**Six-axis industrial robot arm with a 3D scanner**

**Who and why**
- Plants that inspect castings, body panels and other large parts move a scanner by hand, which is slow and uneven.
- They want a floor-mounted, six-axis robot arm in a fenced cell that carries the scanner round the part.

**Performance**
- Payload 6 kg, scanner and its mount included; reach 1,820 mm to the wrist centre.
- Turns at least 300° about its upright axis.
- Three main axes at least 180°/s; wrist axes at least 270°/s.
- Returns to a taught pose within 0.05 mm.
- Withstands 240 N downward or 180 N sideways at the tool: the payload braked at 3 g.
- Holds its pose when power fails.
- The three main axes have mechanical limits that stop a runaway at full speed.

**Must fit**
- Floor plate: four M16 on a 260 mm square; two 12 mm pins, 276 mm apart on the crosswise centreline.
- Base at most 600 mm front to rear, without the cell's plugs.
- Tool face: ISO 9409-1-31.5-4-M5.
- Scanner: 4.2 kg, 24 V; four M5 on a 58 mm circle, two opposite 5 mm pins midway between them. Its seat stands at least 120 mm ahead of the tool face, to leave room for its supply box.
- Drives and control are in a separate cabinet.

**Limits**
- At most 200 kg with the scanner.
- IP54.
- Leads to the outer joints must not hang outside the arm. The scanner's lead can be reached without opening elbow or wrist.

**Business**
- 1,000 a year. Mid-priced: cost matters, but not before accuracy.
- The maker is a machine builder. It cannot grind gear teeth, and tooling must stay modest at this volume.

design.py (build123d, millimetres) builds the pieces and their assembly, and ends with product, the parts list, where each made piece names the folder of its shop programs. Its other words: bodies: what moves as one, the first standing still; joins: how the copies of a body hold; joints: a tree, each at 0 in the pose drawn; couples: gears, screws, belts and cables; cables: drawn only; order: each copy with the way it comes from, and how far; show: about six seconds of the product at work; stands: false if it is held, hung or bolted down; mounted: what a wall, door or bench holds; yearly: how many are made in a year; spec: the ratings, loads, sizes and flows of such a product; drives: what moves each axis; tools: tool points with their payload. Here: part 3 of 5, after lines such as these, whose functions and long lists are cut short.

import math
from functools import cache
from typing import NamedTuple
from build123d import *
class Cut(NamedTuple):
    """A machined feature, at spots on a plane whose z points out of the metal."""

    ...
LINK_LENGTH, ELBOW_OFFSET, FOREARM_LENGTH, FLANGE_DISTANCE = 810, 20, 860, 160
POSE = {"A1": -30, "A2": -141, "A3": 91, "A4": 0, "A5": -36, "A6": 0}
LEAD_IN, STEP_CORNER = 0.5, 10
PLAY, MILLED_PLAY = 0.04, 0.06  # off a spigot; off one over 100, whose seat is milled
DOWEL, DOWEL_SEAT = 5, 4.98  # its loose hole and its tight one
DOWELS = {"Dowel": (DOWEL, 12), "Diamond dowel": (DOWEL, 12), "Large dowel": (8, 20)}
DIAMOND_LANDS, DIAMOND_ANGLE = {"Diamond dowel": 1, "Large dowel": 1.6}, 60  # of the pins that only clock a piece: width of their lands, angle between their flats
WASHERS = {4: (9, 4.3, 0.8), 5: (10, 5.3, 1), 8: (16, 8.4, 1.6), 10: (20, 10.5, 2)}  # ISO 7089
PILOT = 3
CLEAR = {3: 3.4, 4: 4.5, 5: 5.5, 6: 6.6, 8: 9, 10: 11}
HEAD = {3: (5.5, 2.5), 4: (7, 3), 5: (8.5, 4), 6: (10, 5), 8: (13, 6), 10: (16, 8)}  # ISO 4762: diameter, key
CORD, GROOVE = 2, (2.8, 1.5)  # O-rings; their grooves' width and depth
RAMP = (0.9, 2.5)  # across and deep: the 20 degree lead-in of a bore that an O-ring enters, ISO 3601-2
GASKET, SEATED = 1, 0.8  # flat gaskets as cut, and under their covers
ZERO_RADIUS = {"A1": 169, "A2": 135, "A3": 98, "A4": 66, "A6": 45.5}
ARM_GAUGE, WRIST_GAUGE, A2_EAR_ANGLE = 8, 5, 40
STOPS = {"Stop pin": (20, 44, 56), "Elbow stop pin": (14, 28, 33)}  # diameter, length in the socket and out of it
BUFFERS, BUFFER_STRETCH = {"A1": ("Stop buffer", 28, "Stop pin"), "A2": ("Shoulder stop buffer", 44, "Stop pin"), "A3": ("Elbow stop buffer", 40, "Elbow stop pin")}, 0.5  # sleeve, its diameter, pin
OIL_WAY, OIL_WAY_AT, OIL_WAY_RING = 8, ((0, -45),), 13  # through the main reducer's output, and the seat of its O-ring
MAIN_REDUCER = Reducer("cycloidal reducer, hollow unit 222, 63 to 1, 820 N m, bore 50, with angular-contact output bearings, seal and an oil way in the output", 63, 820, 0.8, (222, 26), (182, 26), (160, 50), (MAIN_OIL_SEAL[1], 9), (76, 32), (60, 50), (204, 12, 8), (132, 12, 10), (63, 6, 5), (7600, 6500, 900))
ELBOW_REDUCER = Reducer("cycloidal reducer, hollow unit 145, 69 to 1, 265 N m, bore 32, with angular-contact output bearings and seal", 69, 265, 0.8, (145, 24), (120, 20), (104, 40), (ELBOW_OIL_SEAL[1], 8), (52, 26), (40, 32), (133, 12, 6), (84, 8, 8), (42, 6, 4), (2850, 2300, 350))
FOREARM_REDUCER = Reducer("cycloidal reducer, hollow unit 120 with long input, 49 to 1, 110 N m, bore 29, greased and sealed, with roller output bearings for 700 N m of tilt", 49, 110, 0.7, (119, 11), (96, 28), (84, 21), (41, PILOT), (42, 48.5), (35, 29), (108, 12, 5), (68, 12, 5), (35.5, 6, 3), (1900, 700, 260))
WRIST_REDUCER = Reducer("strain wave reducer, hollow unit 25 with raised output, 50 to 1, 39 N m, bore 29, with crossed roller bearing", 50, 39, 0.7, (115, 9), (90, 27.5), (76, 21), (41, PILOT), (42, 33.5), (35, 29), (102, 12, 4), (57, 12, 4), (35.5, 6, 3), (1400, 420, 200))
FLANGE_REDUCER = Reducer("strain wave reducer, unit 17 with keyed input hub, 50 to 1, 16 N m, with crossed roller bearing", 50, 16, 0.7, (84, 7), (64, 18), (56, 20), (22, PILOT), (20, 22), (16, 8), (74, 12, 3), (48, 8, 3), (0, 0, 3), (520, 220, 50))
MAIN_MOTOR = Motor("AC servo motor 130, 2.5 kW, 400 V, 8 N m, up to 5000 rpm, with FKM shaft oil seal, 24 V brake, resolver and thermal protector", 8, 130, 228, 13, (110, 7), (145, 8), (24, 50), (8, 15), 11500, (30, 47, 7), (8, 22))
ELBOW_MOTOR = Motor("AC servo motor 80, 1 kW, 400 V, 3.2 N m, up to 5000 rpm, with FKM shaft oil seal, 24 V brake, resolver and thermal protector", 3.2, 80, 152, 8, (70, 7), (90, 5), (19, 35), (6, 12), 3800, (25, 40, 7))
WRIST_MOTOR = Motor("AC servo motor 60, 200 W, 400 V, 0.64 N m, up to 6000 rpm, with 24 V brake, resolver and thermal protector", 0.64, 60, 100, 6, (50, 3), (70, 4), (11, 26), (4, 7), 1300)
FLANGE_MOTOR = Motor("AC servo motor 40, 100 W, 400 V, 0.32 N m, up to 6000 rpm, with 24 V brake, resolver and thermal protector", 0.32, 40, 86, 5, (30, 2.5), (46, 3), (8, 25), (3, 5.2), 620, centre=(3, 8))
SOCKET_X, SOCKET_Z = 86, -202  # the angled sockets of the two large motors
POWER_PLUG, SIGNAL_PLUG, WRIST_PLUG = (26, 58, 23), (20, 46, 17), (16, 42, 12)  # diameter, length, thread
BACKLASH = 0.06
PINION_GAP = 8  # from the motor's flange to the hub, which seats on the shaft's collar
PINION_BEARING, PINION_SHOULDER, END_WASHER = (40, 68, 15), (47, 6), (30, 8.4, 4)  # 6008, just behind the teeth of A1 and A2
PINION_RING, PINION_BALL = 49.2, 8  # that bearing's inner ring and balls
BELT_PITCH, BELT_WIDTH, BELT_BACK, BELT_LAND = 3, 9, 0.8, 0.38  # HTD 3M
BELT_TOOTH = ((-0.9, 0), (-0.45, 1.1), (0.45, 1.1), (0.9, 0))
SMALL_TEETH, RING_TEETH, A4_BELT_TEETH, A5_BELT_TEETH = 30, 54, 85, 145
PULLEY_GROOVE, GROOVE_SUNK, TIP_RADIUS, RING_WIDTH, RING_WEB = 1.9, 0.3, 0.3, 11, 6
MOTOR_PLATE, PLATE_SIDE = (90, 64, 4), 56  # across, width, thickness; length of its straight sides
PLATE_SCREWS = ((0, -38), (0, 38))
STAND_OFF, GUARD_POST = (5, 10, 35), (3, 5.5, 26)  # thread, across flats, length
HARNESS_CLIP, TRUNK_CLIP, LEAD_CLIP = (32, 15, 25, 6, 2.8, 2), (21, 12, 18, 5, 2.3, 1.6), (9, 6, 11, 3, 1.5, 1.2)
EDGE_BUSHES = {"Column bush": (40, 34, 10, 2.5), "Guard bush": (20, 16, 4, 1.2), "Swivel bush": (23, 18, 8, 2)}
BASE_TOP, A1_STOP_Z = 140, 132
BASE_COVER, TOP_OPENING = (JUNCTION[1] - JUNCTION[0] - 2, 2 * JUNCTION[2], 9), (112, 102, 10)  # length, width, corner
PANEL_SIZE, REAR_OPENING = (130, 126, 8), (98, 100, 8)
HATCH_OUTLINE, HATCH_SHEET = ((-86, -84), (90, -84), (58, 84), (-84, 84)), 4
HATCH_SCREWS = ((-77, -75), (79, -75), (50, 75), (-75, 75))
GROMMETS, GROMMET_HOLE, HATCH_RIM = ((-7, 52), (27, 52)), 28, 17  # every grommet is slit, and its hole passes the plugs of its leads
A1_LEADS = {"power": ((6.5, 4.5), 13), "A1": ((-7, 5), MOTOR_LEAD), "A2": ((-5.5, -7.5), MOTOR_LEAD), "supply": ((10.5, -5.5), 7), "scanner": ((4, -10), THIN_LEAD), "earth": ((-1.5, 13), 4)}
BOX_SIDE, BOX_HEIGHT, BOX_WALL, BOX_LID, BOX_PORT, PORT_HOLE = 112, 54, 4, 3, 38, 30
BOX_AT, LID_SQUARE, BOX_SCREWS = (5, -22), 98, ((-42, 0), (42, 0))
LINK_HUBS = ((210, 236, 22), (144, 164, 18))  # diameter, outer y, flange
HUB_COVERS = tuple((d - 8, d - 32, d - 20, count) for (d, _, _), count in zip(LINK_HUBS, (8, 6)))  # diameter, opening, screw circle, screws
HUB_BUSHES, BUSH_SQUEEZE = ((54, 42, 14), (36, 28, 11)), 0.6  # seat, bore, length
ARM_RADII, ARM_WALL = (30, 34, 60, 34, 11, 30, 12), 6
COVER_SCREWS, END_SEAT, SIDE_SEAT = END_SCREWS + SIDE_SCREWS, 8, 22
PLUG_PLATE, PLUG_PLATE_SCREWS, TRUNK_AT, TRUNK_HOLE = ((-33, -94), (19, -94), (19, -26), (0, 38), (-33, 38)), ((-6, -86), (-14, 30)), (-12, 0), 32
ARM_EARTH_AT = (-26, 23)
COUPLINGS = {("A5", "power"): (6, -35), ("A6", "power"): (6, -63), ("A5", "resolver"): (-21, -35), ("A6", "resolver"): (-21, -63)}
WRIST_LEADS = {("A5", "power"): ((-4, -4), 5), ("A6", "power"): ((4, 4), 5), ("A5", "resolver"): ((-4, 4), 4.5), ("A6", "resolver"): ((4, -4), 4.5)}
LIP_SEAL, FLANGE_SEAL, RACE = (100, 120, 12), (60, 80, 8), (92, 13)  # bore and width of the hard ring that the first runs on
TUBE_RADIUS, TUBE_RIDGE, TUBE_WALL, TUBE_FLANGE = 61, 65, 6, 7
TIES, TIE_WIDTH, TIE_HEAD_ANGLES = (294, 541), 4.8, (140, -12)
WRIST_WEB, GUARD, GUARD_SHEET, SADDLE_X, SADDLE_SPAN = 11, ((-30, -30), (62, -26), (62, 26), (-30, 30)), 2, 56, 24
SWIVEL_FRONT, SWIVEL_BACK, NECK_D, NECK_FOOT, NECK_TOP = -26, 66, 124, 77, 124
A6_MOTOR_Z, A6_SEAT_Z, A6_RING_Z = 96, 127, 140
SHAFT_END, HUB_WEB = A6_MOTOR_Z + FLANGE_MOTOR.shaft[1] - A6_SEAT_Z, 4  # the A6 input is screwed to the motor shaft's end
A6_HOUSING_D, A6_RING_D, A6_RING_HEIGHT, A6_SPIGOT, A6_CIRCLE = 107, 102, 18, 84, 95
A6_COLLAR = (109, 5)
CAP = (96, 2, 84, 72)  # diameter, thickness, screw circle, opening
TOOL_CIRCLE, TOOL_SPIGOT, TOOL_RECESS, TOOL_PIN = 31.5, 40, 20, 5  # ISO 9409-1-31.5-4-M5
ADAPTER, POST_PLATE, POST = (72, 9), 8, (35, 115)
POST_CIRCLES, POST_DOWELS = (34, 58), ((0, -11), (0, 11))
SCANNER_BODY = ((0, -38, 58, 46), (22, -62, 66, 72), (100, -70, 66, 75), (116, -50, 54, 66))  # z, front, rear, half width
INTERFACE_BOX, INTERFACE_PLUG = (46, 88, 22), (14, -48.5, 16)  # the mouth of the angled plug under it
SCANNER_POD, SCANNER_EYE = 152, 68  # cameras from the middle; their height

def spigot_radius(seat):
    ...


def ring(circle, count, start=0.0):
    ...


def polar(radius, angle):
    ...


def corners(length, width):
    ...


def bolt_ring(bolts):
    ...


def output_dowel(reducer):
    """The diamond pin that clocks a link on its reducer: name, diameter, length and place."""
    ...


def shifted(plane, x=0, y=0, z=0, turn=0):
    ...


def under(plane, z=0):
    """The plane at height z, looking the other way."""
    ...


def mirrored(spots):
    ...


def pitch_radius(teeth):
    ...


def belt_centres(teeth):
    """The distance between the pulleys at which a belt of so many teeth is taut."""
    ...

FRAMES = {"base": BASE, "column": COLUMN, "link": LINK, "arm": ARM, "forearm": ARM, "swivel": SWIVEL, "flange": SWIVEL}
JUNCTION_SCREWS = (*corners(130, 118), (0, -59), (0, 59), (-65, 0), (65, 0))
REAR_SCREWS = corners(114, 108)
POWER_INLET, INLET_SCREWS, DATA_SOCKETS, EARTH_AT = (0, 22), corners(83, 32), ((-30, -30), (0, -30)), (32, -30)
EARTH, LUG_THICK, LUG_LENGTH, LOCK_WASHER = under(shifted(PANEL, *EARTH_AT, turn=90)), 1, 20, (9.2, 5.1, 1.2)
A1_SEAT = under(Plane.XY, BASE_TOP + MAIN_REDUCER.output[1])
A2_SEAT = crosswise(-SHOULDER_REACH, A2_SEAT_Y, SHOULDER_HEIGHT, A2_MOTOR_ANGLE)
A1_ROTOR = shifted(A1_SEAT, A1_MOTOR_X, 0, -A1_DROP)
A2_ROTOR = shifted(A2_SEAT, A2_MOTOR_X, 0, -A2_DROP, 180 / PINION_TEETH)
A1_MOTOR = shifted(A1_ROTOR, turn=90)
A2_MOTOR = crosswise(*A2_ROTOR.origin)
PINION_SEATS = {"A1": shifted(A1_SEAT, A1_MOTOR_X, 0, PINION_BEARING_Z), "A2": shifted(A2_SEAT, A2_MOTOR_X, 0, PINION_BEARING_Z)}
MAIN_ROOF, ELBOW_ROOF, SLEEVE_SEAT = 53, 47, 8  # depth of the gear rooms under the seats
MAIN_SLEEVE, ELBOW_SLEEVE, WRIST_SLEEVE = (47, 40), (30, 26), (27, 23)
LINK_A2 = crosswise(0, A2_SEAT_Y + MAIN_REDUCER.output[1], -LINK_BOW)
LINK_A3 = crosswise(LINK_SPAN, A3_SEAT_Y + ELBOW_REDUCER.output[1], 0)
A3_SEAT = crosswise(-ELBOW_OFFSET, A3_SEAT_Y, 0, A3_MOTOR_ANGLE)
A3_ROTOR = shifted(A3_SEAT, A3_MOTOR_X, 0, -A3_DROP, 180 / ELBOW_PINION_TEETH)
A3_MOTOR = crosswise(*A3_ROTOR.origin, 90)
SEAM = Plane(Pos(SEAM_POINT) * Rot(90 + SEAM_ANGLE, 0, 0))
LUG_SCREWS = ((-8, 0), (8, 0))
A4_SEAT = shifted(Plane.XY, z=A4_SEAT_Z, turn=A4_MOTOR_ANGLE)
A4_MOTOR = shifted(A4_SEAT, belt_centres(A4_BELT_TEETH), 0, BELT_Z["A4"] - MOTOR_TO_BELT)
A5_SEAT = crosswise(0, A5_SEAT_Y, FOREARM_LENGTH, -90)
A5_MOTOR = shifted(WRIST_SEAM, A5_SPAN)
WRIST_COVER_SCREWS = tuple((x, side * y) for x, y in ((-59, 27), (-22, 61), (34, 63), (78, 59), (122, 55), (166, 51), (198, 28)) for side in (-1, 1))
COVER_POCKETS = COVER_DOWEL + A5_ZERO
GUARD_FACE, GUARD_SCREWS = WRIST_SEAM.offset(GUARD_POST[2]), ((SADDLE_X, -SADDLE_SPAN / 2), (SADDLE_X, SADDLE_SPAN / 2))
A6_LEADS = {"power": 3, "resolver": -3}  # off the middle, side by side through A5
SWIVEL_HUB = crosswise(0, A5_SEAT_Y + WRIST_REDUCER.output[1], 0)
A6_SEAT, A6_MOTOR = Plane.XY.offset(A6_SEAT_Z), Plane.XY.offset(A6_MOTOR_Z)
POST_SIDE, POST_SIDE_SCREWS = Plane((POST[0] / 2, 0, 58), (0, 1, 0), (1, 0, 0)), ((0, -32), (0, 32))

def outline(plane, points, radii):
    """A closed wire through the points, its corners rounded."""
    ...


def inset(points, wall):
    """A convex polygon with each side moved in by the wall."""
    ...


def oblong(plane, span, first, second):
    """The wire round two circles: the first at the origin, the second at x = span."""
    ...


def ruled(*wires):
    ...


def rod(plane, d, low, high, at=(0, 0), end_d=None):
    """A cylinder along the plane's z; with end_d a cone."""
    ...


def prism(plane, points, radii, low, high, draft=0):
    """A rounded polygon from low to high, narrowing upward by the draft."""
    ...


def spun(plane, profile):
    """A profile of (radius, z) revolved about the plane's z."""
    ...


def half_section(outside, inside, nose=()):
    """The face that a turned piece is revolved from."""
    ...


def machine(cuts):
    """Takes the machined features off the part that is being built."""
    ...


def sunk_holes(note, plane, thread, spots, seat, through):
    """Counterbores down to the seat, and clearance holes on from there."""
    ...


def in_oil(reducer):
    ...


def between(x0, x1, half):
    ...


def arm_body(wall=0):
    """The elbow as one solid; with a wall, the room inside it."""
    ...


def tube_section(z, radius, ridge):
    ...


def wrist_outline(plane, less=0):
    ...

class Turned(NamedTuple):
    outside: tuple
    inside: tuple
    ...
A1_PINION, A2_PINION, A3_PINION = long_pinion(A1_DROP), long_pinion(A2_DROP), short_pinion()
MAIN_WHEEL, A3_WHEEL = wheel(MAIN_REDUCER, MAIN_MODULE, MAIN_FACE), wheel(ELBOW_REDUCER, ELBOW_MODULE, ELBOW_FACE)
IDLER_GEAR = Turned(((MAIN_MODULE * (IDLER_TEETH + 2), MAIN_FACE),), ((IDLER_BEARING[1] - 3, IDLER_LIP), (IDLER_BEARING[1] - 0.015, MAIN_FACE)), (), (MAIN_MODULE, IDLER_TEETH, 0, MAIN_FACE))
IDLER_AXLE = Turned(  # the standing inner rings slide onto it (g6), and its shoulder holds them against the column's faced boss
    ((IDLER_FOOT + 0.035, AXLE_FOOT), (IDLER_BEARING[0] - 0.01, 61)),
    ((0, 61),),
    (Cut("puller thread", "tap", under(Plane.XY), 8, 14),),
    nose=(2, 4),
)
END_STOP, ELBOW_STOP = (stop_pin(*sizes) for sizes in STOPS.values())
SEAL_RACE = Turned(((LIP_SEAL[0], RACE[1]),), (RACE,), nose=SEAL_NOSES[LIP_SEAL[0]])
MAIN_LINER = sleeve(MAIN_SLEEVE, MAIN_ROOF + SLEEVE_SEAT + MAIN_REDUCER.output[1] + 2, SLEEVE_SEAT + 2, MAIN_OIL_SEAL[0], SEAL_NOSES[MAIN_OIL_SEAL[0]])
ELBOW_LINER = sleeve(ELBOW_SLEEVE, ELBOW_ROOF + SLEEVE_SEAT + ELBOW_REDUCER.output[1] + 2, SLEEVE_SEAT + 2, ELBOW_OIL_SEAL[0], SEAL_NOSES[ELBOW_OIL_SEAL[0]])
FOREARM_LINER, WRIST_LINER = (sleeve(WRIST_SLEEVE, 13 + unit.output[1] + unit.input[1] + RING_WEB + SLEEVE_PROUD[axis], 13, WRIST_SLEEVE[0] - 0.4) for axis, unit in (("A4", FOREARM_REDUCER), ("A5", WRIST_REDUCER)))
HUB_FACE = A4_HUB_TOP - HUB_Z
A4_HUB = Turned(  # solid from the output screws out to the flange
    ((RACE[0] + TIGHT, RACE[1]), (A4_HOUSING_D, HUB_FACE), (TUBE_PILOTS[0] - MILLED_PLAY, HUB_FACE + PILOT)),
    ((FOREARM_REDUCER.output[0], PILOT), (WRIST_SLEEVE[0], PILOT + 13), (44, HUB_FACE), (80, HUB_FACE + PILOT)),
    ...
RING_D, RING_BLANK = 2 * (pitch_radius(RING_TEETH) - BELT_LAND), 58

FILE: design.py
RING_PULLEY = Turned(
    ((RING_BLANK, RING_WIDTH),),
    ((WRIST_SLEEVE[0] + 1, RING_WEB), (WRIST_REDUCER.input[0], RING_WIDTH)),
    (
        Cut("counterbores", "sink", under(Plane.XY), 5.9, 3, bolt_ring(WRIST_REDUCER.input_bolts)),
        Cut("input screws", "drill", under(Plane.XY, 3), CLEAR[3], 4, bolt_ring(WRIST_REDUCER.input_bolts)),
        Cut("tooth grooves", "drill", Plane.XY.offset(RING_WIDTH), PULLEY_GROOVE, RING_WIDTH + 1, ring(RING_D - 2 * GROOVE_SUNK, RING_TEETH)),
        Cut("tooth tips", "rim", Plane.XY.offset(RING_WIDTH), RING_D, RING_WIDTH + 0.3, rough=RING_BLANK),
    ),
)
A6_HOUSING = Turned(
    ((A6_SPIGOT - PLAY, NECK_TOP - A6_MOTOR_Z), (A6_COLLAR[0], NECK_TOP + A6_COLLAR[1] - A6_MOTOR_Z), (A6_HOUSING_D, A6_RING_Z - A6_MOTOR_Z)),
    ((FLANGE_MOTOR.spigot[0], 7), (FLANGE_REDUCER.body[0], A6_SEAT_Z - A6_MOTOR_Z), (FLANGE_REDUCER.flange[0] + 1, A6_RING_Z - A6_MOTOR_Z)),
    (
        Cut("reducer screws", "tap", Plane.XY.offset(A6_SEAT_Z - A6_MOTOR_Z), 3, 7, bolt_ring(FLANGE_REDUCER.case_bolts)),
        Cut("through screws", "drill", Plane.XY.offset(A6_RING_Z - A6_MOTOR_Z), CLEAR[4], 17, ring(A6_CIRCLE, 12)),
        Cut("motor screws", "tap", under(Plane.XY), 3, 8, ring(FLANGE_MOTOR.bolts[0], 4, 45)),
    ),
)
SEAL_RING = Turned(
    ((FLANGE_REDUCER.flange[0] + 1 - PLAY, 2), (A6_RING_D, A6_RING_HEIGHT + 2)),
    ((FLANGE_REDUCER.body[0] + 2, 10), (FLANGE_SEAL[1], A6_RING_HEIGHT + 2)),
    (Cut("flutes", "sink", Plane.XY.offset(A6_RING_HEIGHT + 2), 9, 11, ring(A6_CIRCLE, 12)), Cut("screws", "drill", Plane.XY.offset(A6_RING_HEIGHT - 9), CLEAR[4], 8, ring(A6_CIRCLE, 12)), Cut("A6 zeroing bore", "ream", Plane.XY.offset(A6_RING_HEIGHT + 2), WRIST_GAUGE, 8, (polar(ZERO_RADIUS["A6"], 105),))),
)
FLANGE_Z = A6_SEAT_Z + FLANGE_REDUCER.output[1] - 2
FLANGE_FACE = Plane.XY.offset(FLANGE_DISTANCE - FLANGE_Z)
TOOL_SCREWS, TOOL_DOWEL = ring(TOOL_CIRCLE, 4, 45), ((TOOL_CIRCLE / 2, 0),)
TOOL_FLANGE = Turned(
    ((FLANGE_REDUCER.recess[0] - PLAY, 2), (FLANGE_SEAL[0], 11), (TOOL_SPIGOT - PLAY / 2, FLANGE_DISTANCE - FLANGE_Z)),
    ((0, 9), (TOOL_RECESS, FLANGE_DISTANCE - FLANGE_Z)),
    (*sunk_holes("output screws", Plane.XY.offset(11), 3, bolt_ring(FLANGE_REDUCER.output_bolts), 4, 9), Cut("tool screws", "tap", FLANGE_FACE, 5, 14.6, TOOL_SCREWS), Cut("pin hole", "ream", FLANGE_FACE, TOOL_PIN, 7, TOOL_DOWEL)),
)
ADAPTER_FACE, PLATE_DOWELS = Plane.XY.offset(PILOT + ADAPTER[1]), ring(POST_CIRCLES[1], 2, 45)
TOOL_ADAPTER = Turned(
    ((TOOL_RECESS - PLAY, PILOT), (ADAPTER[0], PILOT + ADAPTER[1])),
    ((0, PILOT + ADAPTER[1]),),
    (*sunk_holes("flange screws", ADAPTER_FACE, 5, TOOL_SCREWS, 5.5, ADAPTER[1]), Cut("pin hole", "ream", ADAPTER_FACE, DOWEL_SEAT, ADAPTER[1] + 1, TOOL_DOWEL), Cut("post screws", "tap", ADAPTER_FACE, 5, ADAPTER[1] + 2, ring(POST_CIRCLES[1], 4)), Cut("post dowels", "ream", ADAPTER_FACE, DOWEL, ADAPTER[1] + 1, mirrored(PLATE_DOWELS))),
)
POST_DISC = Turned(
    ((ADAPTER[0], POST_PLATE),),
    ((0, POST_PLATE),),
    (*sunk_holes("post screws", Plane.XY.offset(POST_PLATE), 5, ring(POST_CIRCLES[0], 4, 45), 5.5, POST_PLATE), Cut("outer screws", "drill", Plane.XY.offset(POST_PLATE), CLEAR[5], POST_PLATE + 1, ring(POST_CIRCLES[1], 4)), Cut("dowels", "ream", Plane.XY.offset(POST_PLATE), DOWEL_SEAT, POST_PLATE + 1, POST_DOWELS + PLATE_DOWELS)),
)


def tooth_gaps(module, teeth, z):
    """What a hob takes off a blank: involute teeth of 20 degrees, the first on +x."""
    pitch = module * teeth / 2
    base, root, tip = pitch * math.cos(math.radians(20)), pitch - 1.25 * module, pitch + 1.2 * module
    unrolled = lambda r: math.degrees(math.tan(a := math.acos(min(base / r, 1))) - a)
    half = lambda r: math.degrees((math.pi * module / 2 - BACKLASH) / (2 * pitch)) + unrolled(pitch) - unrolled(r)
    start, gaps = pitch - 0.85 * module, []
    for k in range(teeth):
        at = lambda r, angle: Vector(*polar(r, 360 * k / teeth + angle), z)
        left, right = ([at(r, turn + side * half(r)) for r in (start, pitch, tip)] for turn, side in ((0, 1), (360 / teeth, -1)))
        feet = at(root, 180 / teeth - 10 / teeth), at(root, 180 / teeth + 10 / teeth)
        floor = feet[1] - feet[0]
        edges = [Edge.make_three_point_arc(*left), Edge.make_line(left[2], right[2]), Edge.make_three_point_arc(*right), Edge.make_tangent_arc(feet[1], floor, right[0]), Edge.make_line(*feet), Edge.make_tangent_arc(feet[0], -floor, left[0])]
        gaps.append(Face(Wire(edges)))
    return gaps


def turned(piece):
    with BuildPart() as part:
        revolve(half_section(piece.outside, piece.inside, piece.nose), Axis.Z)
        if piece.teeth:
            module, teeth, start, end = piece.teeth
            extrude(tooth_gaps(module, teeth, start), end - start, dir=(0, 0, 1), mode=Mode.SUBTRACT)
        if piece.keyway:
            width, top, length = piece.keyway
            Box(top, width, length, align=(Align.MIN, Align.CENTER, Align.MIN), mode=Mode.SUBTRACT)
        machine(piece.cuts)
    return part.part


def make_a1_pinion():
    return turned(A1_PINION)


def make_a2_pinion():
    return turned(A2_PINION)


def make_a3_pinion():
    return turned(A3_PINION)


def make_main_wheel():
    return turned(MAIN_WHEEL)


def make_a3_wheel():
    return turned(A3_WHEEL)


def make_idler_gear():
    return turned(IDLER_GEAR)


def make_idler_axle():
    return turned(IDLER_AXLE)


def make_main_cable_sleeve():
    return turned(MAIN_LINER)


def make_elbow_cable_sleeve():
    return turned(ELBOW_LINER)


def make_stop_pin():
    return turned(END_STOP)


def make_elbow_stop_pin():
    return turned(ELBOW_STOP)


def make_seal_race():
    return turned(SEAL_RACE)


def make_forearm_cable_sleeve():
    return turned(FOREARM_LINER)


def make_wrist_cable_sleeve():
    return turned(WRIST_LINER)


def make_a4_hub():
    return turned(A4_HUB)


def tip_centres(teeth):
    """For each groove of a pulley, the first on +x: its centre, between those of the radii on the tips beside it."""
    radius = pitch_radius(teeth) - BELT_LAND
    groove, tip, apart = radius - GROOVE_SUNK, radius - TIP_RADIUS, PULLEY_GROOVE / 2 + TIP_RADIUS
    aside = math.degrees(math.acos((groove**2 + tip**2 - apart**2) / (2 * groove * tip)))
    return [[Vector(polar(r, 360 * k / teeth + turn)) for r, turn in ((tip, -aside), (groove, 0), (tip, aside))] for k in range(teeth)]


def pulley_outline(teeth):
    """HTD 3M: round grooves between teeth with rounded tips."""
    grooves, edges = tip_centres(teeth), []
    crest = lambda centre: centre + centre.normalized() * TIP_RADIUS
    for (before, middle, after), following in zip(grooves, grooves[1:] + grooves[:1]):
        flanks = [tip + (middle - tip).normalized() * TIP_RADIUS for tip in (before, after)]
        edges += [Edge.make_three_point_arc(crest(tip), tip + (crest(tip) + flank - tip * 2).normalized() * TIP_RADIUS, flank) for tip, flank in zip((before, after), flanks)]
        edges.append(Edge.make_three_point_arc(flanks[0], middle - middle.normalized() * PULLEY_GROOVE / 2, flanks[1]))
        edges.append(Edge.make_three_point_arc(crest(after), (after + following[0]).normalized() * crest(after).length, crest(following[0])))
    return Face(Wire(edges))


def make_ring_pulley():
    with BuildPart() as pulley:
        add(turned(RING_PULLEY._replace(cuts=RING_PULLEY.cuts[:2])))
        extrude(pulley_outline(RING_TEETH), RING_WIDTH, dir=(0, 0, 1), mode=Mode.INTERSECT)
    return pulley.part


def make_a6_housing():
    return turned(A6_HOUSING)


def make_a6_ring():
    return turned(SEAL_RING)


def make_tool_flange():
    return turned(TOOL_FLANGE)


def make_tool_adapter():
    return turned(TOOL_ADAPTER)


def make_post_plate():
    return turned(POST_DISC)


# Small milled and laser-cut pieces

MOTOR_PLATE_CUTS = [Cut("motor screws", "tap", Plane.XY.offset(MOTOR_PLATE[2]), 4, 6, ring(WRIST_MOTOR.bolts[0], 4, 45))]
POST_CUTS = [
    *(Cut("plate screws", "tap", end, 5, 12, ring(POST_CIRCLES[0], 4, 45)) for end in (under(Plane.XY), Plane.XY.offset(POST[1]))),
    *(Cut("plate dowels", "ream", end, DOWEL, 7, POST_DOWELS) for end in (under(Plane.XY), Plane.XY.offset(POST[1]))),
    Cut("interface box screws", "tap", POST_SIDE, 4, 10, POST_SIDE_SCREWS),
]
BRACKET = ((-15, -42, 0), (15, 10, 34))
BRACKET_SIDE = Plane((BRACKET[0][0], 0, 0), (0, -1, 0), (-1, 0, 0))
BRACKET_CUTS = [
    Cut("upper step", "step", Plane.XY.offset(26), (56, 34), spots=((0, 5),), above=8),
    *sunk_holes("lug screws", Plane.XY.offset(26), 5, LUG_SCREWS, 4, 26),
    Cut("lower step", "step", under(Plane.XY, 16), (56, 44), spots=((0, 32),), above=16),
    Cut("clamp screw", "drill", under(Plane.XY, 16), CLEAR[6], 19, ((0, 31),)),
    Cut("spare threads", "tap", BRACKET_SIDE, 5, 7, ((22, 25), (34, 25))),
    Cut("spare seat", "sink", BRACKET_SIDE, 7, 2.5, ((1, 9),)),
]


def make_motor_plate():
    """Slides on its slots to tension a belt"""
    across, width, thick = MOTOR_PLATE
    with BuildPart() as plate:
        with BuildSketch():
            end = ((width / 2, PLATE_SIDE / 2), (3, across / 2), (-3, across / 2), (-width / 2, PLATE_SIDE / 2))
            add(Face(outline(Plane.XY, end + mirrored(end)[::-1], 4)))
            Circle(WRIST_MOTOR.spigot[0] / 2 + 0.15, mode=Mode.SUBTRACT)
            with Locations(*PLATE_SCREWS):
                SlotCenterToCenter(3, CLEAR[5], mode=Mode.SUBTRACT)
        extrude(amount=thick)
        machine(MOTOR_PLATE_CUTS)
    return plate.part


def make_plug_plate():
    with BuildPart() as plate:
        with BuildSketch():
            add(Face(outline(Plane.XY, PLUG_PLATE, 10)))
            for d, spots in ((CLEAR[5], (*PLUG_PLATE_SCREWS, ARM_EARTH_AT)), (16.4, COUPLINGS.values()), (TRUNK_HOLE, (TRUNK_AT,))):
                with Locations(*spots):
                    Circle(d / 2, mode=Mode.SUBTRACT)
        extrude(amount=HATCH_SHEET)
    return plate.part


def make_belt_guard():
    """Stands still, and keeps the leads of A6 off the A5 ring pulley and the end of its sleeve"""
    with BuildPart() as guard:
        with BuildSketch():
            add(Face(outline(Plane.XY, GUARD, (24, 6, 6, 24))))
            Circle(EDGE_BUSHES["Guard bush"][0] / 2, mode=Mode.SUBTRACT)
            with Locations(*GUARD_SCREWS):
                Circle(CLEAR[GUARD_POST[0]] / 2, mode=Mode.SUBTRACT)
        extrude(amount=GUARD_SHEET)
    return guard.part


def make_tool_post():
    with BuildPart() as post:
        with BuildSketch():
            Rectangle(POST[0], POST[0])
        extrude(amount=POST[1])
        machine(POST_CUTS)
    return post.part


def make_conduit_bracket():
    low, high = BRACKET
    with BuildPart() as bracket:
        with Locations(low):
            Box(*(Vector(high) - Vector(low)), align=Align.MIN)
        machine(BRACKET_CUTS)
    return bracket.part


# Gaskets

def gasket(outer, inner, spots, ear=6.5):
    """A flat frame with an ear round each screw hole."""
    with BuildPart() as sheet:
        with BuildSketch():
            add(Face(outer))
            add(Face(inner), mode=Mode.SUBTRACT)
            with Locations(*spots):
                Circle(ear)
                Circle(CLEAR[5] / 2, mode=Mode.SUBTRACT)
            add(Face(outer), mode=Mode.INTERSECT)
        extrude(amount=GASKET, dir=(0, 0, 1))
    return sheet.part


def rounded(length, width, corner):
    return outline(Plane.XY, corners(length, width), corner)


def make_base_gasket():
    return gasket(rounded(*BASE_COVER), rounded(*TOP_OPENING), JUNCTION_SCREWS)


def make_connector_gasket():
    return gasket(rounded(*PANEL_SIZE), rounded(*REAR_OPENING), REAR_SCREWS)


def make_column_gasket():
    return gasket(outline(Plane.XY, HATCH_OUTLINE, 7), outline(Plane.XY, inset(HATCH_OUTLINE, HATCH_RIM), 14), HATCH_SCREWS)


def make_box_gasket():
    return gasket(rounded(BOX_SIDE - 2, BOX_SIDE - 2, 7), Wire.make_circle(BOX_PORT / 2), BOX_SCREWS)


def make_lid_gasket():
    inner = BOX_SIDE - 2 * BOX_WALL - 1
    return gasket(rounded(BOX_SIDE, BOX_SIDE, 7), rounded(inner, inner, 3), corners(LID_SQUARE, LID_SQUARE))


def make_arm_gasket():
    outer, inner = (section(SEAM.to_local_coords(arm_body(wall)), Plane.XY).face().outer_wire() for wall in (0, ARM_WALL))
    return gasket(outer, inner, COVER_SCREWS, 10)


def make_wrist_gasket():
    return gasket(wrist_outline(Plane.XY), wrist_outline(Plane.XY, 12), WRIST_COVER_SCREWS + COVER_POCKETS)


def hub_gasket(d, opening, circle, count):
    return gasket(Wire.make_circle(d / 2), Wire.make_circle(opening / 2), ring(circle, count), 5)


def make_a2_gasket():
    return hub_gasket(*HUB_COVERS[0])


def make_a3_gasket():
    return hub_gasket(*HUB_COVERS[1])


def make_swivel_gasket():
    return gasket(Wire.make_circle(CAP[0] / 2), Wire.make_circle(CAP[3] / 2), ring(CAP[2], 6), 5)


# Bought units

def grooved(seat, z):
    """The contour of an O-ring's groove in a spigot, from below."""
    radius, floor, half = spigot_radius(seat), seat / 2 - GROOVE[1], GROOVE[0] / 2
    return (radius, z - half), (floor, z - half), (floor, z + half), (radius, z + half)


def make_reducer_case(unit):
    (flange, thick), (body, depth), (output, height) = unit.flange, unit.body, unit.output
    r, room, hub, shaft = spigot_radius(body), output / 2 + 0.1, unit.input[0] / 2 + 0.1, unit.shaft[0] / 2 + 0.1
    groove = grooved(body, -8) if in_oil(unit) else ()
    with BuildPart() as case:
        add(spun(Plane.XY, ((hub, -depth), (r - 1, -depth), (r, 1 - depth), *groove, (r, 0), (flange / 2, 0), (flange / 2, thick), (r, thick), (r, height - 5), (r - 1, height - 4), (room, height - 4), (room, 2), (shaft, 2), (shaft, 7 - depth), (hub, 7 - depth))))
        with Locations(*bolt_ring(unit.case_bolts)):
            Hole(CLEAR[unit.case_bolts[2]] / 2)
    return case.part


def make_reducer_output(unit):
    (d, height), shaft, thread = unit.output, unit.shaft[0] / 2, unit.output_bolts[2]
    r, recess, floor = spigot_radius(d), unit.recess[0] / 2, height - unit.recess[1]
    with BuildPart() as output:
        add(spun(Plane.XY, ((shaft + 0.4, 2.2), (r, 2.2), (r, height - LEAD_IN), (r - LEAD_IN, height), (recess, height), (recess, floor), (shaft + 0.4, floor))))
        with Locations(Plane.XY.offset(height)), Locations(*bolt_ring(unit.output_bolts)):
            Hole(thread / 2, 2 * thread)
        _, pin, length, spots = output_dowel(unit)
        with Locations(Plane.XY.offset(height)), Locations(*spots):
            Hole(pin / 2, length / 2 + 1)
        if unit is MAIN_REDUCER:
            with Locations(*OIL_WAY_AT):
                Hole(OIL_WAY / 2)
    return output.part


def make_reducer_input(unit):
    (d, depth), (shaft, bore), thread = unit.input, unit.shaft, unit.input_bolts[2]
    r, collar, top = spigot_radius(d), 6.8 - unit.body[1], unit.output[1] - unit.recess[1]
    with BuildPart() as hub:
        add(spun(Plane.XY, ((bore / 2, -depth), (r - LEAD_IN, -depth), (r, LEAD_IN - depth), (r, collar), (shaft / 2, collar), (shaft / 2, top), (bore / 2, top))))
        if unit.input_bolts[1]:
            with Locations(Plane.XY.offset(-depth)), Locations(*bolt_ring(unit.input_bolts)):
                Hole(thread / 2, 2 * thread)
        else:
            with Locations((0, 0, SHAFT_END)):
                Box(FLANGE_MOTOR.key[1] + 0.2, FLANGE_MOTOR.key[0], depth, align=(Align.MIN, Align.CENTER, Align.MAX), mode=Mode.SUBTRACT)
            add(rod(Plane.XY, shaft - 1, SHAFT_END, SHAFT_END + HUB_WEB))
            Hole(CLEAR[thread] / 2)
    return hub.part


def motor_inside(motor):
    """Outer diameter, bore and z span of what a servo motor holds"""
    side, length, shaft = motor.side, motor.length, motor.shaft[0]
    span = lambda far, near: (-round(far * length), -round(near * length))
    width = round(0.6 * shaft)
    return {
        "bearing": (2 * shaft + 2, shaft + PLAY, -2 - width, -2),
        "stator": (round(0.84 * side), side / 2, *span(0.55, 0.14)),
        "rear bearing": (2 * shaft + 2, shaft + PLAY, -round(0.58 * length) - width, -round(0.58 * length)),
        "brake": (round(0.7 * side), shaft + 2, *span(0.85, 0.72)),
        "resolver": (round(0.45 * side), shaft + 1, *span(0.96, 0.88)),
    }


SOCKETS = {"Power plug": Plane(Pos(SOCKET_X, -15, SOCKET_Z)), "Resolver plug": Plane(Pos(SOCKET_X, 14, SOCKET_Z) * Rot(-22, 0, 0))}
PLUG_SIZES, SOCKET_LENGTH = {"Power plug": POWER_PLUG, "Resolver plug": SIGNAL_PLUG}, 28


def make_motor_case(motor):
    half, length, thread, inside = motor.side / 2, motor.length, motor.bolts[1], motor_inside(motor)
    notch, cap, spigot = motor.bolts[0] / math.sqrt(8) - HEAD[thread][0] / 2 - 1.5, round(0.05 * length), spigot_radius(motor.spigot[0])
    cross = lambda wide: [Vector(x, y).rotate(Axis.Z, turn) for turn in (0, 90, 180, 270) for x, y in ((wide, notch - 2), (notch, notch), (notch - 2, wide))]
    groove = grooved(motor.spigot[0], RAMP[1] + CORD) if motor.seal else ()
    with BuildPart() as case:
        add(prism(Plane.XY, corners(motor.side, motor.side), motor.side / 9, -motor.flange, 0))
        add(prism(Plane.XY, cross(half - 0.5), half / 20, -0.48 * length, -motor.flange))
        add(prism(Plane.XY, cross(half - 2), half / 20, cap - length, -0.48 * length))
        add(spun(Plane.XY, ((0, -length), (half - 4, -length), (half - 1, 3 - length), (half - 1, 3 * cap - length), (0, 3 * cap - length))))
        add(spun(Plane.XY, ((0, 0), (spigot, 0), *groove, (spigot, motor.spigot[1]), (0, motor.spigot[1]))))
        if motor is MAIN_MOTOR:
            for spot in corners(motor.side - 14, 76):  # ears and screws of the end cap, and of the brake housing
                add([rod(Plane.XY, 13, 4 - length, 44 - length, spot), rod(Plane.XY, 7, -length, 4 - length, spot)])
                add([rod(Plane.XY, 15, -122, -92, spot[::-1]), rod(Plane.XY, 8, -126, -122, spot[::-1])])
            add(prism(Plane.YZ, ((-30, SOCKET_Z - 15), (28, SOCKET_Z - 15), (28, SOCKET_Z + 15), (-30, SOCKET_Z + 15)), 3, half - 6, half + 5))
            for name, socket in SOCKETS.items():
                d, _, screw = PLUG_SIZES[name]
                add(rod(Plane.YZ, d - 5, half, SOCKET_X, (socket.origin.Y, SOCKET_Z)))
                add(spun(socket, ((0, -d / 2), (d / 2 - 4, -d / 2), (d / 2 - 1, 3 - d / 2), (d / 2 - 1, SOCKET_LENGTH), (screw / 2, SOCKET_LENGTH), (screw / 2, SOCKET_LENGTH + 9), (0, SOCKET_LENGTH + 9))))
        else:
            add(prism(Plane.XY, between(half - 4, half + 7, 9), 2, 4 * cap - length, 4 * cap + 18 - length))  # keyed sockets
        add([rod(Plane.XY, CLEAR[thread], -motor.flange, 0, spot) for spot in ring(motor.bolts[0], 4, 45)], mode=Mode.SUBTRACT)
        add(rod(Plane.XY, motor.shaft[0] + 1, inside["resolver"][2], 9), mode=Mode.SUBTRACT)
        if motor.seal:
            add([rod(Plane.XY, motor.seal[0] + 1, -3, 0), rod(Plane.XY, motor.seal[1], 0, motor.spigot[1])], mode=Mode.SUBTRACT)
        for name, (d, _, low, high) in inside.items():
            add(rod(Plane.XY, d, low, high + 3 * (name == "brake")), mode=Mode.SUBTRACT)
    return case.part


def make_motor_part(motor, name):
    d, bore, low, high = motor_inside(motor)[name]
    with BuildPart() as part:
        with BuildSketch():
            Circle(d / 2)
            Circle(bore / 2, mode=Mode.SUBTRACT)
        extrude(amount=high - low)
    return part.part


def make_motor_rotor(motor):
    """Shaft with magnets, brake disc and fitted key (DIN 6885)."""
    inside, (d, length), (width, top) = motor_inside(motor), motor.shaft, motor.key
    start = motor.spigot[1] + 2
    with BuildPart() as rotor:
        add(spun(Plane.XY, ((0, inside["resolver"][2] + 1), (d / 2, inside["resolver"][2] + 1), (d / 2, length - LEAD_IN), (d / 2 - LEAD_IN, length), (0, length))))
        add(rod(Plane.XY, inside["stator"][1] - 1, inside["stator"][2] + 0.3, inside["stator"][3] - 0.3))
        add(rod(Plane.XY, inside["brake"][0] - 4, inside["brake"][3] + 0.2, inside["brake"][3] + 2.7))
        add(prism(Plane.YZ, ((-width / 2, start), (width / 2, start), (width / 2, length - 2), (-width / 2, length - 2)), width / 2 - 0.2, 0, top))
        if motor.seal:
            add(rod(Plane.XY, motor.seal[0], -1.5, PINION_GAP))
        if motor.centre:
            add(rod(Plane.XY, motor.centre[0], length - motor.centre[1], length), mode=Mode.SUBTRACT)
    return rotor.part


def make_plug(d, length, screw):
    r = d / 2
    with BuildPart() as plug:
        add(spun(Plane.XY, ((0, 10), (screw / 2, 10), (screw / 2, 0), (r, 0), (r, 16), (r - 1.5, 17), (r - 1.5, length - 18), (r - 0.5, length - 17), (r - 0.5, length - 5), (r - 4, length), (0, length))))
    return plug.part


SMALL_PULLEY = (22, 7.5, 32, 1.2, 10.3)  # hub and its length, flanges and their thickness, face


def make_motor_pulley():
    hub, hub_length, flange, rim, face = SMALL_PULLEY
    with BuildPart() as pulley:
        with BuildSketch(Plane.XY.offset(hub_length + rim)):
            add(pulley_outline(SMALL_TEETH), rotation=180 / SMALL_TEETH)
        extrude(amount=face)
        add([rod(Plane.XY, flange, z, z + rim) for z in (hub_length, hub_length + rim + face)])
        add(rod(Plane.XY, hub, 0, hub_length))
        Hole(WRIST_MOTOR.shaft[0] / 2)
        Box(WRIST_MOTOR.key[1] + 0.2, WRIST_MOTOR.key[0], 60, align=(Align.MIN, Align.CENTER, Align.CENTER), mode=Mode.SUBTRACT)
        add(rod(Plane.YZ, 4.06, 6, hub, (0, hub_length / 2)), mode=Mode.SUBTRACT)
    return pulley.part


def make_belt(teeth):
    """Round the ring pulley at the origin and the motor pulley on +x."""
    span, large, small = belt_centres(teeth), pitch_radius(RING_TEETH), pitch_radius(SMALL_TEETH)
    leave = math.acos((large - small) / span)
    wrap, run, loop = large * (math.pi - leave), span * math.sin(leave), teeth * BELT_PITCH

    def point(along, depth):
        along = (along + loop / 2) % loop - loop / 2
        way, side = abs(along), math.copysign(1, along)
        straight = min(max(way - wrap, 0), run)
        if way > wrap + run:
            x, y = polar(small - depth, math.degrees(leave - (way - wrap - run) / small))
            return span + x, side * y, -BELT_WIDTH / 2
        x, y = polar(large - depth, 180 - math.degrees(min(way, wrap) / large))
        return x + straight * math.sin(leave), side * (y - straight * math.cos(leave)), -BELT_WIDTH / 2

    inner = Wire.make_polygon([point(k * BELT_PITCH + along, BELT_LAND + depth - 0.02) for k in range(teeth) for along, depth in BELT_TOOTH])
    with BuildPart() as belt:
        extrude(Face(oblong(Plane.XY.offset(-BELT_WIDTH / 2), span, large + BELT_BACK, small + BELT_BACK), [inner]), BELT_WIDTH, dir=(0, 0, 1))
    return belt.part


def make_lip_seal(size):
    shaft, bore, width = size[0] / 2, size[1] / 2, size[2]
    with BuildPart() as seal:
        add(spun(Plane.XY, ((bore, 0), (bore, width), (shaft + 1, width), (shaft, 4), (shaft, 2), (shaft + 3, 1), (shaft + 3, width - 2.5), (bore - 2.5, width - 2.5), (bore - 2.5, 0))))
    return seal.part


def make_o_ring(seat):
    with BuildPart() as o_ring:
        Torus(seat / 2 - GROOVE[1] + CORD / 2, CORD / 2)
    return o_ring.part


def make_bush(d, bore, length):
    with BuildPart() as bush:
        with BuildSketch():
            Circle(d / 2)
            Circle(bore / 2, mode=Mode.SUBTRACT)
        extrude(amount=length)
    return bush.part


def make_buffer(axis):
    _, d, pin = BUFFERS[axis]
    return make_bush(d, STOPS[pin][0] - BUFFER_STRETCH, STOPS[pin][2] - 1)


def make_edge_bush(hole, bore, length, flange):
    """Its flange seats on z = 0, and its mouth is rounded."""
    with BuildPart() as bush:
        add([rod(Plane.XY, hole + BUSH_SQUEEZE, -length, 0), rod(Plane.XY, hole + 5, 0, flange)])
        Hole(bore / 2)
        fillet(bush.faces().sort_by(Axis.Z)[-1].inner_wires()[0].edges(), (hole - bore) / 2)
    return bush.part

def make_harness_insert():
    """Fills a harness clip, which squeezes it onto each lead."""
    bundle, width = HARNESS_CLIP[:2]
    with BuildPart() as insert:
        Cylinder((bundle + BUSH_SQUEEZE) / 2, width + 2)
        for spot, d in A1_LEADS.values():
            with Locations(spot):
                Hole(d / 2)
    return insert.part


def ball_track(play=0):
    bore, d, width = PINION_BEARING
    return Solid.make_torus((bore + d) / 4, (PINION_BALL + play) / 2, Plane.XY.offset(width / 2))


def make_bearing_inner_ring():
    with BuildPart() as inner:
        add(make_bush(PINION_RING, PINION_BEARING[0], PINION_BEARING[2]))
        add(ball_track())
    return inner.part


def make_bearing_outer_ring():
    with BuildPart() as outer:
        add(make_bush(PINION_BEARING[1], PINION_RING + 0.1, PINION_BEARING[2]))
        add(ball_track(0.06), mode=Mode.SUBTRACT)
    return outer.part


def hexagon(z, flats):
    return Face(Wire.make_polygon([(x, y, z) for x, y in ring(flats / math.cos(math.radians(30)), 6)]))


def make_screw(thread, length):
    head, key = HEAD[thread]
    r, edge = thread / 2, thread / 10
    with BuildPart() as screw:
        add(spun(Plane.XY, ((0, -length), (r - edge, -length), (r, edge - length), (r, 0), (head / 2, 0), (head / 2, thread - edge), (head / 2 - edge, thread), (0, thread))))
        extrude(hexagon(thread, key), 0.55 * thread, dir=(0, 0, -1), mode=Mode.SUBTRACT)
    return screw.part


def make_set_screw(thread, length):
    with BuildPart() as screw:
        add(spun(Plane.XY, ((0, -length), (0.38 * thread, -length), (thread / 2, 0.12 * thread - length), (thread / 2, 0), (0, 0))))
        extrude(hexagon(0, thread / 2), 2, dir=(0, 0, -1), mode=Mode.SUBTRACT)
    return screw.part


def make_stud():
    with BuildPart() as stud:
        Cylinder(3, 20, align=(Align.CENTER, Align.CENTER, Align.MAX))
    return stud.part


def make_dowel(d, length):
    with BuildPart() as dowel:
        revolve(half_section(((d, length),), ((0, length),)), Axis.Z)
    return dowel.part


def make_diamond_dowel(name):
    """A round shank, and a head that bears on two lands and is relieved along x"""
    (d, length), land, slope = DOWELS[name], DIAMOND_LANDS[name] / 2, math.tan(math.radians(DIAMOND_ANGLE / 2))
    r, head, shank = d / 2, spigot_radius(d), length / 2 - LEAD_IN
    apex = math.sqrt(head**2 - land**2) + land / slope
    with BuildPart() as dowel:
        add(spun(Plane.XY, ((0, 0), (r - LEAD_IN, 0), (r, LEAD_IN), (r, shank), (head, shank), (head, length - LEAD_IN), (head - LEAD_IN, length), (0, length))))
        with BuildSketch(Plane.XY.offset(shank)):
            Circle(d)
            Polygon((apex * slope, 0), (0, apex), (-apex * slope, 0), (0, -apex), align=None, mode=Mode.SUBTRACT)
        extrude(amount=length, mode=Mode.SUBTRACT)
    return dowel.part


def make_stand_off(thread, flats, length):
    with BuildPart() as post:
        extrude(hexagon(0, flats), length, dir=(0, 0, 1))
        add(rod(Plane.XY, thread, -thread - 3, 0))
        with Locations(Plane.XY.offset(length)):
            Hole(thread / 2, 2 * thread + 2)
    return post.part


def make_oil_plug():
    with BuildPart() as plug:
        add(spun(Plane.XY, ((0, -12), (7, -12), (7, 0), (9.5, 0), (9.5, 3), (0, 3))))
        extrude(hexagon(3, 6), 7, dir=(0, 0, -1), mode=Mode.SUBTRACT)
    return plug.part


def make_grommet(hole, leads, wall=HATCH_SHEET, barb=1):
    """Closes tightly on its leads: a place and a diameter for each."""
    r = hole / 2
    with BuildPart() as grommet:
        add(spun(Plane.XY, ((0, -2), (r - 0.5, -2), (r + barb, -0.1), (r + 0.3, 0), (r + 0.3, wall), (r + 2, wall), (r + 2, wall + 2), (0, wall + 2))))
        for spot, d in leads:
            with Locations(spot):
                Hole(d / 2)
    return grommet.part


def make_lead_saddle():
    with BuildPart() as saddle:
        with BuildSketch():
            SlotCenterToCenter(SADDLE_SPAN, 8, rotation=90)
            with Locations((0, -SADDLE_SPAN / 2), (0, SADDLE_SPAN / 2)):
                Circle(CLEAR[GUARD_POST[0]] / 2, mode=Mode.SUBTRACT)
        extrude(amount=1.5)
        Box(8, 14, 6.5, align=(Align.CENTER, Align.CENTER, Align.MIN))
        for kind, y in A6_LEADS.items():
            r = WRIST_LEADS["A6", kind][1] / 2
            add(prism(Plane.YZ, ((y - r, -3), (y + r, -3), (y + r, 2 * r), (y - r, 2 * r)), 2, -5, 5), mode=Mode.SUBTRACT)
    return saddle.part


def clip_eye(plane, size):
    """The middle of a P-clip's loop, looking along the bundle."""
    bundle, _, reach, _, band, _ = size
    return Plane(plane.location * Pos(0, -reach, bundle / 2 + band) * Rot(0, 90, 0))


def make_p_clip(size):
    bundle, width, reach, thread, band, legs = size
    eye = clip_eye(Plane.XY, size)
    with BuildPart() as clip:
        with BuildSketch():
            Rectangle(width, reach + 2, align=(Align.CENTER, Align.MAX))
            Circle(width / 2)
            Circle(CLEAR[thread] / 2, mode=Mode.SUBTRACT)
        extrude(amount=legs)
        add(rod(eye, bundle + 2 * band - 0.2, -width / 2 - 1.2, width / 2 + 1.2))
        add(rod(eye, bundle, -width, width), mode=Mode.SUBTRACT)
    return clip.part


def make_power_inlet():
    with BuildPart() as inlet:
        add(prism(Plane.XY, corners(93, 43), 4, 0, 4))
        add(prism(Plane.XY, corners(73, 42), 4, 4, 29))
        add(prism(Plane.XY, corners(64, 32), 3, -14, 0))
        add(prism(Plane.XY, corners(66, 35), 2, 14, 29), mode=Mode.SUBTRACT)
        with Locations(Plane.XY.offset(14)), GridLocations(6, 8, 10, 3):
            Box(2, 2, 10, align=(Align.CENTER, Align.CENTER, Align.MIN))
        with Locations(*INLET_SCREWS):
            Hole(CLEAR[4] / 2)
    return inlet.part


def make_data_socket():
    with BuildPart() as socket:
        add(spun(Plane.XY, ((0, -11), (8, -11), (8, 0), (7, 0), (7, 14), (5, 14), (5, 6), (0, 6))))
        extrude(hexagon(0, 19), 4, dir=(0, 0, 1))
    return socket.part


def make_nut(thread, flats, height):
    with BuildPart() as nut:
        extrude(hexagon(0, flats), height, dir=(0, 0, 1))
        Hole(thread / 2)
    return nut.part


def make_earth_lug():
    with BuildPart() as lug:
        extrude(Face(oblong(Plane.XY, LUG_LENGTH - 6, 5, 2)), LUG_THICK, dir=(0, 0, 1))
        add(rod(Plane.YZ, 5.6, LUG_LENGTH - 9, LUG_LENGTH, (0, 3)))
        Hole(2.65)
    return lug.part


def make_coupling():
    with BuildPart() as coupling:
        add(rod(Plane.XY, 16, -11, 0))
        extrude(hexagon(0, 19), 4, dir=(0, 0, 1))
        add(rod(Plane.XY, WRIST_PLUG[2], 4, 13))
        with Locations(Plane.XY.offset(13)):
            Hole(4.2, 7)
    return coupling.part


def sunk_head(face, d):
    """What a flush screw leaves open in a bought unit: the gap round its head, and its socket."""
    return [rod(face, d + 1.4, -2, 1) - rod(face, d, -2, 1), Solid.extrude(face.location * hexagon(1, d / 2), face.z_dir * -3)]


CONDUIT, CLAMP_EYE = 34, 28
# The conduit's bow round the elbow, which holds the slack that A3 and A4 draw on: places and headings
CONDUIT_BOW = {
    "link": ((656, 282, 19, 0.9, 1.1, 0), (773, 327, -92, 0.5, -0.7, -1.2)),
    "arm": ((-59, 208, -150, -0.1, -0.7, 0.1), (28, 68, -135, 1.3, -0.5, 0.5), (84, 28, -89, 0.8, -1, 1.2)),
}


def make_conduit_clamp():
    with BuildPart() as clamp:
        with BuildSketch(Plane.YZ):
            Rectangle(28, 20, align=(Align.CENTER, Align.MIN))
            with Locations((0, CLAMP_EYE)):
                Circle(CONDUIT / 2 + 8)
                Rectangle(22, 48, align=(Align.CENTER, Align.MIN))
                Circle(CONDUIT / 2 + 0.5, mode=Mode.SUBTRACT)
        extrude(amount=10, both=True)
        Hole(3, 10)
        add(sunk_head(Plane.XY.offset(CLAMP_EYE + 48), 7), mode=Mode.SUBTRACT)
    return clamp.part


def make_cable_tie(loop=None):
    """With a loop, a stand-off carries a second strap in which the conduit slides."""
    with BuildPart() as tie:
        extrude(Face(tube_section(0, TUBE_RADIUS + 1.5, TUBE_RIDGE + 1.5), [tube_section(0, TUBE_RADIUS, TUBE_RIDGE)]), TIE_WIDTH, dir=(0, 0, 1))
        add(prism(shifted(Plane.XY, turn=TIE_HEAD_ANGLES[bool(loop)]), between(TUBE_RADIUS + 1, TUBE_RADIUS + 7, 4), 1, -1, 6))
        if loop:
            add(prism(shifted(Plane.XY, turn=TIE_HEAD_ANGLES[0]), between(TUBE_RADIUS + 1, TUBE_RADIUS + 24, 4), 1, -1, 14))
            add(rod(loop, CONDUIT + 5, -TIE_WIDTH / 2, TIE_WIDTH / 2))
            add(rod(loop, CONDUIT + 2, -30, 30), mode=Mode.SUBTRACT)
    return tie.part


def make_interface_box():
    (width, length, height), (mouth, y, z) = INTERFACE_BOX, INTERFACE_PLUG
    with BuildPart() as box:
        add(prism(Plane.XY, corners(width, length), 4, 0, height))
        with BuildSketch(Plane.XY.offset(height - 4)):  # seam of its lid
            Rectangle(width + 2, length + 2)
            RectangleRounded(width - 1.2, length - 1.2, 3.4, mode=Mode.SUBTRACT)
        extrude(amount=-0.6, mode=Mode.SUBTRACT)
        add([rod(Plane.XZ, 7, length / 2 - 1, -y, (0, z)), rod(Plane.YZ, 8, -5, mouth, (y, z))])
        with Locations(Plane.XY.offset(height)), Locations(*POST_SIDE_SCREWS):
            CounterBoreHole(CLEAR[4] / 2, 4, 13)
    return box.part


def make_scanner():
    """Projector in the middle, a camera on each wing; it looks toward -x."""
    top, rear = SCANNER_BODY[-1][0], SCANNER_BODY[1][2]
    eye = lambda y, toe: Plane(Pos(0, y, SCANNER_EYE) * Rot(0, 0, toe) * Rot(0, -90, 0))
    with BuildPart() as scanner:
        add(ruled(*(outline(Plane.XY.offset(z), ((front, 14 - half), (0, -half), (back, 6 - half), (back, half - 6), (0, half), (front, half - 14)), 14) for z, front, back, half in SCANNER_BODY)))
        wing = lambda z, less: outline(Plane.XY.offset(z), inset(((-32, -SCANNER_POD - 34), (34, -SCANNER_POD - 34), (36, 0), (34, SCANNER_POD + 34), (-32, SCANNER_POD + 34), (-56, 0)), less), 32 - less)
        add(ruled(wing(25, 6), wing(34, 0), wing(53, 0), wing(56, 2)))
        add(spun(eye(0, 0), ((0, 50), (36, 50), (36, 92), (33, 96), (29, 96), (29, 90), (0, 90))))
        for side in (-1, 1):
            camera = eye(side * SCANNER_POD, side * 12)
            pod = shifted(Plane.XY, 0, side * SCANNER_POD)
            add(spun(camera, ((0, 48), (28, 48), (30, 51), (30, 57), (29, 57), (29, 58), (30, 58), (30, 93), (28, 96), (24, 96), (24, 90), (0, 90))))
            add(prism(camera, corners(48, 48), 9, 10, 49))
            add([prism(shifted(camera, x, y), corners(2.6, 8), 0.5, 24, 46) for x in range(-10, 20, 5) for y in (-24, 24)], mode=Mode.SUBTRACT)  # cooling slots of the camera
            add(spun(pod, ((0, 23), (24, 23), (25, 26), (25, 50), (29, 50), (29, 66), (28.2, 66.5), (29, 67), (29, 91), (26, 94), (0, 94))))
            for spot in ring(38, 4, 45):
                add(sunk_head(under(shifted(pod, *spot), 23), 4.5), mode=Mode.SUBTRACT)
            with Locations(*((40, side * 70, z) for z in range(60, 104, 4))):  # vents
                Box(18, 14, 2.2, mode=Mode.SUBTRACT)
        add(prism(Plane.YZ, ((-62, top - 9), (62, top - 9), (58, top + 22), (-58, top + 22)), 6, -15, 1))  # handle
        add(prism(Plane.YZ, ((-50, top + 1), (50, top + 1), (48, top + 15), (-48, top + 15)), 4, -16, 2), mode=Mode.SUBTRACT)
        for low, high in ((52, 96), (22, 46)):  # fan grille and socket bay
            add(prism(Plane.YZ, ((-50, low), (50, low), (50, high), (-50, high)), 4, rear - 3, rear + 1), mode=Mode.SUBTRACT)
        with BuildSketch(Plane.YZ.offset(rear - 3)), Locations((0, 74)), HexLocations(4, 13, 4):
            RegularPolygon(3.8, 6)
        extrude(amount=-2, mode=Mode.SUBTRACT)
        add([rod(Plane.YZ, 10, rear - 4, rear + 20, (y, 40)) for y in (-40, -26)])
        with Locations(*ring(POST_CIRCLES[1], 4)):
            Hole(2.5, 10)
        with Locations(*PLATE_DOWELS):
            Hole(DOWEL / 2, 7)
    return scanner.part


# Where everything goes: each entry names a piece, the body that carries it, and its places

FITTED = {}
CARRIERS = {"A1": "column", "A2": "column", "A3": "arm", "A4": "arm", "A5": "forearm", "A6": "swivel"}


def frame(body):
    return FRAMES[CARRIERS.get(body.split()[0], body)]


def fit(key, piece, body, plane=Plane.XY, spots=((0, 0),)):
    FITTED[key] = piece, body, [frame(body) * shifted(plane, *spot).location for spot in spots]


def fit_own(body, *pieces, plane=Plane.XY):
    for piece in pieces:
        fit(piece, piece, body, plane)


def fit_cover(body, piece, seal, face):
    fit_own(body, seal, plane=face)
    fit_own(body, piece, plane=face.offset(SEATED))


def copies(name, shape):
    return [place * shape for piece, _, places in FITTED.values() if piece == name for place in places]


def names(*keys):
    """The copies of these entries, numbered as in the assembly."""
    counts, found = {}, {}
    for key, (piece, _, places) in FITTED.items():
        found[key] = [f"{piece}-{counts.get(piece, 0) + k + 1}" for k in range(len(places))]
        counts[piece] = counts.get(piece, 0) + len(places)
    return [name for key in keys for name in found[key]]


REDUCERS = {"Main": MAIN_REDUCER, "Elbow": ELBOW_REDUCER, "Forearm": FOREARM_REDUCER, "Wrist": WRIST_REDUCER, "Flange": FLANGE_REDUCER}
MOTORS = {"Main": MAIN_MOTOR, "Elbow": ELBOW_MOTOR, "Wrist": WRIST_MOTOR, "Flange": FLANGE_MOTOR}
MOTOR_SIZES = dict(zip(POSE, ("Main", "Main", "Elbow", "Wrist", "Wrist", "Flange")))
SCREW_LENGTHS = dict(zip(POSE, ((40, 35, 25), (40, 40, 25), (35, 30, 16), (20, 30, 10), (16, 16, 10), (12, 10, 10))))  # case, output, motor
# reducer's size, driven body, reducer's seat, motor's seat, rotor, thickness under the output screws
DRIVE_UNITS = {
    "A1": ("Main", "base", A1_SEAT, A1_MOTOR, A1_ROTOR, 20),
    "A2": ("Main", "link", A2_SEAT, A2_MOTOR, A2_ROTOR, LINK_HUBS[0][2]),
    "A3": ("Elbow", "link", A3_SEAT, A3_MOTOR, A3_ROTOR, LINK_HUBS[1][2]),
    "A4": ("Forearm", "forearm", A4_SEAT, shifted(A4_MOTOR, turn=-90), A4_MOTOR, HUB_FACE - PILOT),
    "A5": ("Wrist", "swivel", A5_SEAT, A5_MOTOR, A5_MOTOR, 10),
    "A6": ("Flange", "flange", A6_SEAT, A6_MOTOR, A6_MOTOR, 5),
}
OUTPUT_FACES = {
    "A1": under(Plane.XY, BASE_TOP),
    "A2": LINK_A2,
    "A3": LINK_A3,
    "A4": A4_SEAT.offset(FOREARM_REDUCER.output[1]),
    "A5": SWIVEL_HUB,
    "A6": A6_SEAT.offset(FLANGE_REDUCER.output[1]),
}


def radial(plane, radius, z):
    return Plane(plane.location * Pos(radius, 0, z) * Rot(0, 90, 0))


def fit_drive(axis):
    size, driven, seat, pad, rotor, clamped = DRIVE_UNITS[axis]
    kind, carrier, face = MOTOR_SIZES[axis], CARRIERS[axis], OUTPUT_FACES[axis]
    reducer, motor = REDUCERS[size], MOTORS[kind]
    (case_screw, output_screw, motor_screw), thread = SCREW_LENGTHS[axis], reducer.output_bolts[2]
    fit(f"{axis} case", f"{size} reducer case", carrier, seat)
    fit(f"{axis} output", f"{size} reducer output", driven, face.offset(-reducer.output[1]))
    fit(f"{axis} input", f"{size} reducer input", f"{axis} input", seat)
    fit(f"{axis} case screws", f"Screw M{reducer.case_bolts[2]}x{case_screw}", carrier, seat.offset(reducer.flange[1]), bolt_ring(reducer.case_bolts))
    if driven in ("link", "forearm"):
        fit(f"{axis} washers", f"Washer M{thread}", driven, face.offset(clamped), bolt_ring(reducer.output_bolts))
        clamped += WASHERS[thread][2]
    fit(f"{axis} output screws", f"Screw M{thread}x{output_screw}", driven, face.offset(clamped), bolt_ring(reducer.output_bolts))
    if axis != "A6":
        dowel, _, length, spots = output_dowel(reducer)
        fit(f"{axis} dowel", dowel, driven, under(face, length / 2), spots)
    if reducer is MAIN_REDUCER:
        fit(f"{axis} way ring", "Oil way O ring", driven, under(face, GROOVE[1] / 2), mirrored(OIL_WAY_AT))
    fit(f"{axis} motor", f"{kind} motor case", carrier, pad)
    fit(f"{axis} rotor", f"{kind} motor rotor", "A6 input" if axis == "A6" else f"{axis} rotor", rotor)
    for part, (_, _, low, _) in motor_inside(motor).items():
        fit(f"{axis} {part}", f"{kind} motor {part.split()[-1]}", carrier, pad.offset(low))
    if motor.seal:
        fit(f"{axis} shaft seal", f"{kind} motor seal", carrier, under(pad, motor.spigot[1]))
    fit(f"{axis} motor screws", f"Screw M{motor.bolts[1]}x{motor_screw}", carrier, under(pad, -motor.flange), ring(motor.bolts[0], 4, 45))


def fit_spur_stage(axis, pinion_sizes, wheel_name, wheel_z, roof):
    size, driven, seat, pad, rotor, _ = DRIVE_UNITS[axis]
    reducer, motor, carrier = REDUCERS[size], MOTORS[size], CARRIERS[axis]
    thread = reducer.input_bolts[2]
    fit(f"{axis} pinion", f"{axis} pinion", f"{axis} rotor", rotor.offset(PINION_GAP))
    if axis in PINION_SEATS:
        step = PINION_GAP + pinion_sizes.inside[0][1]
        length = 5 * math.floor((step + END_WASHER[2] - motor.shaft[1] + motor.centre[1] - 1) / 5)
        fit(f"{axis} end washer", "Shaft end washer", f"{axis} rotor", rotor.offset(step))
        fit(f"{axis} end screw", f"Screw M{motor.centre[0]}x{length}", f"{axis} rotor", rotor.offset(step + END_WASHER[2]))
        fit(f"{axis} inner ring", "Pinion bearing inner ring", f"{axis} rotor", PINION_SEATS[axis])
        fit(f"{axis} outer ring", "Pinion bearing outer ring", carrier, PINION_SEATS[axis])  # floats; the motor's bearings locate the shaft
    else:
        fit(f"{axis} set screw", "Set screw M5x5", f"{axis} rotor", radial(rotor, motor.key[1] + 5, PINION_GAP + pinion_sizes.cuts[0].plane.origin.Z))
    fit(f"{axis} wheel", wheel_name, f"{axis} input", seat.offset(wheel_z))
    fit(f"{axis} wheel screws", f"Screw M{thread}x{4 * thread - 4}", f"{axis} input", under(seat, wheel_z + thread + 1), bolt_ring(reducer.input_bolts))
    fit(f"{axis} sleeve", f"{size} cable sleeve", carrier, seat.offset(-roof - SLEEVE_SEAT))
    fit(f"{axis} oil seal", f"{size} oil seal", driven, OUTPUT_FACES[axis].offset(1 - reducer.recess[1]))
    fit(f"{axis} case ring", f"{size} case O ring", carrier, seat.offset(-8))
    fit(f"{axis} motor ring", f"{size} spigot O ring", carrier, pad.offset(RAMP[1] + CORD))
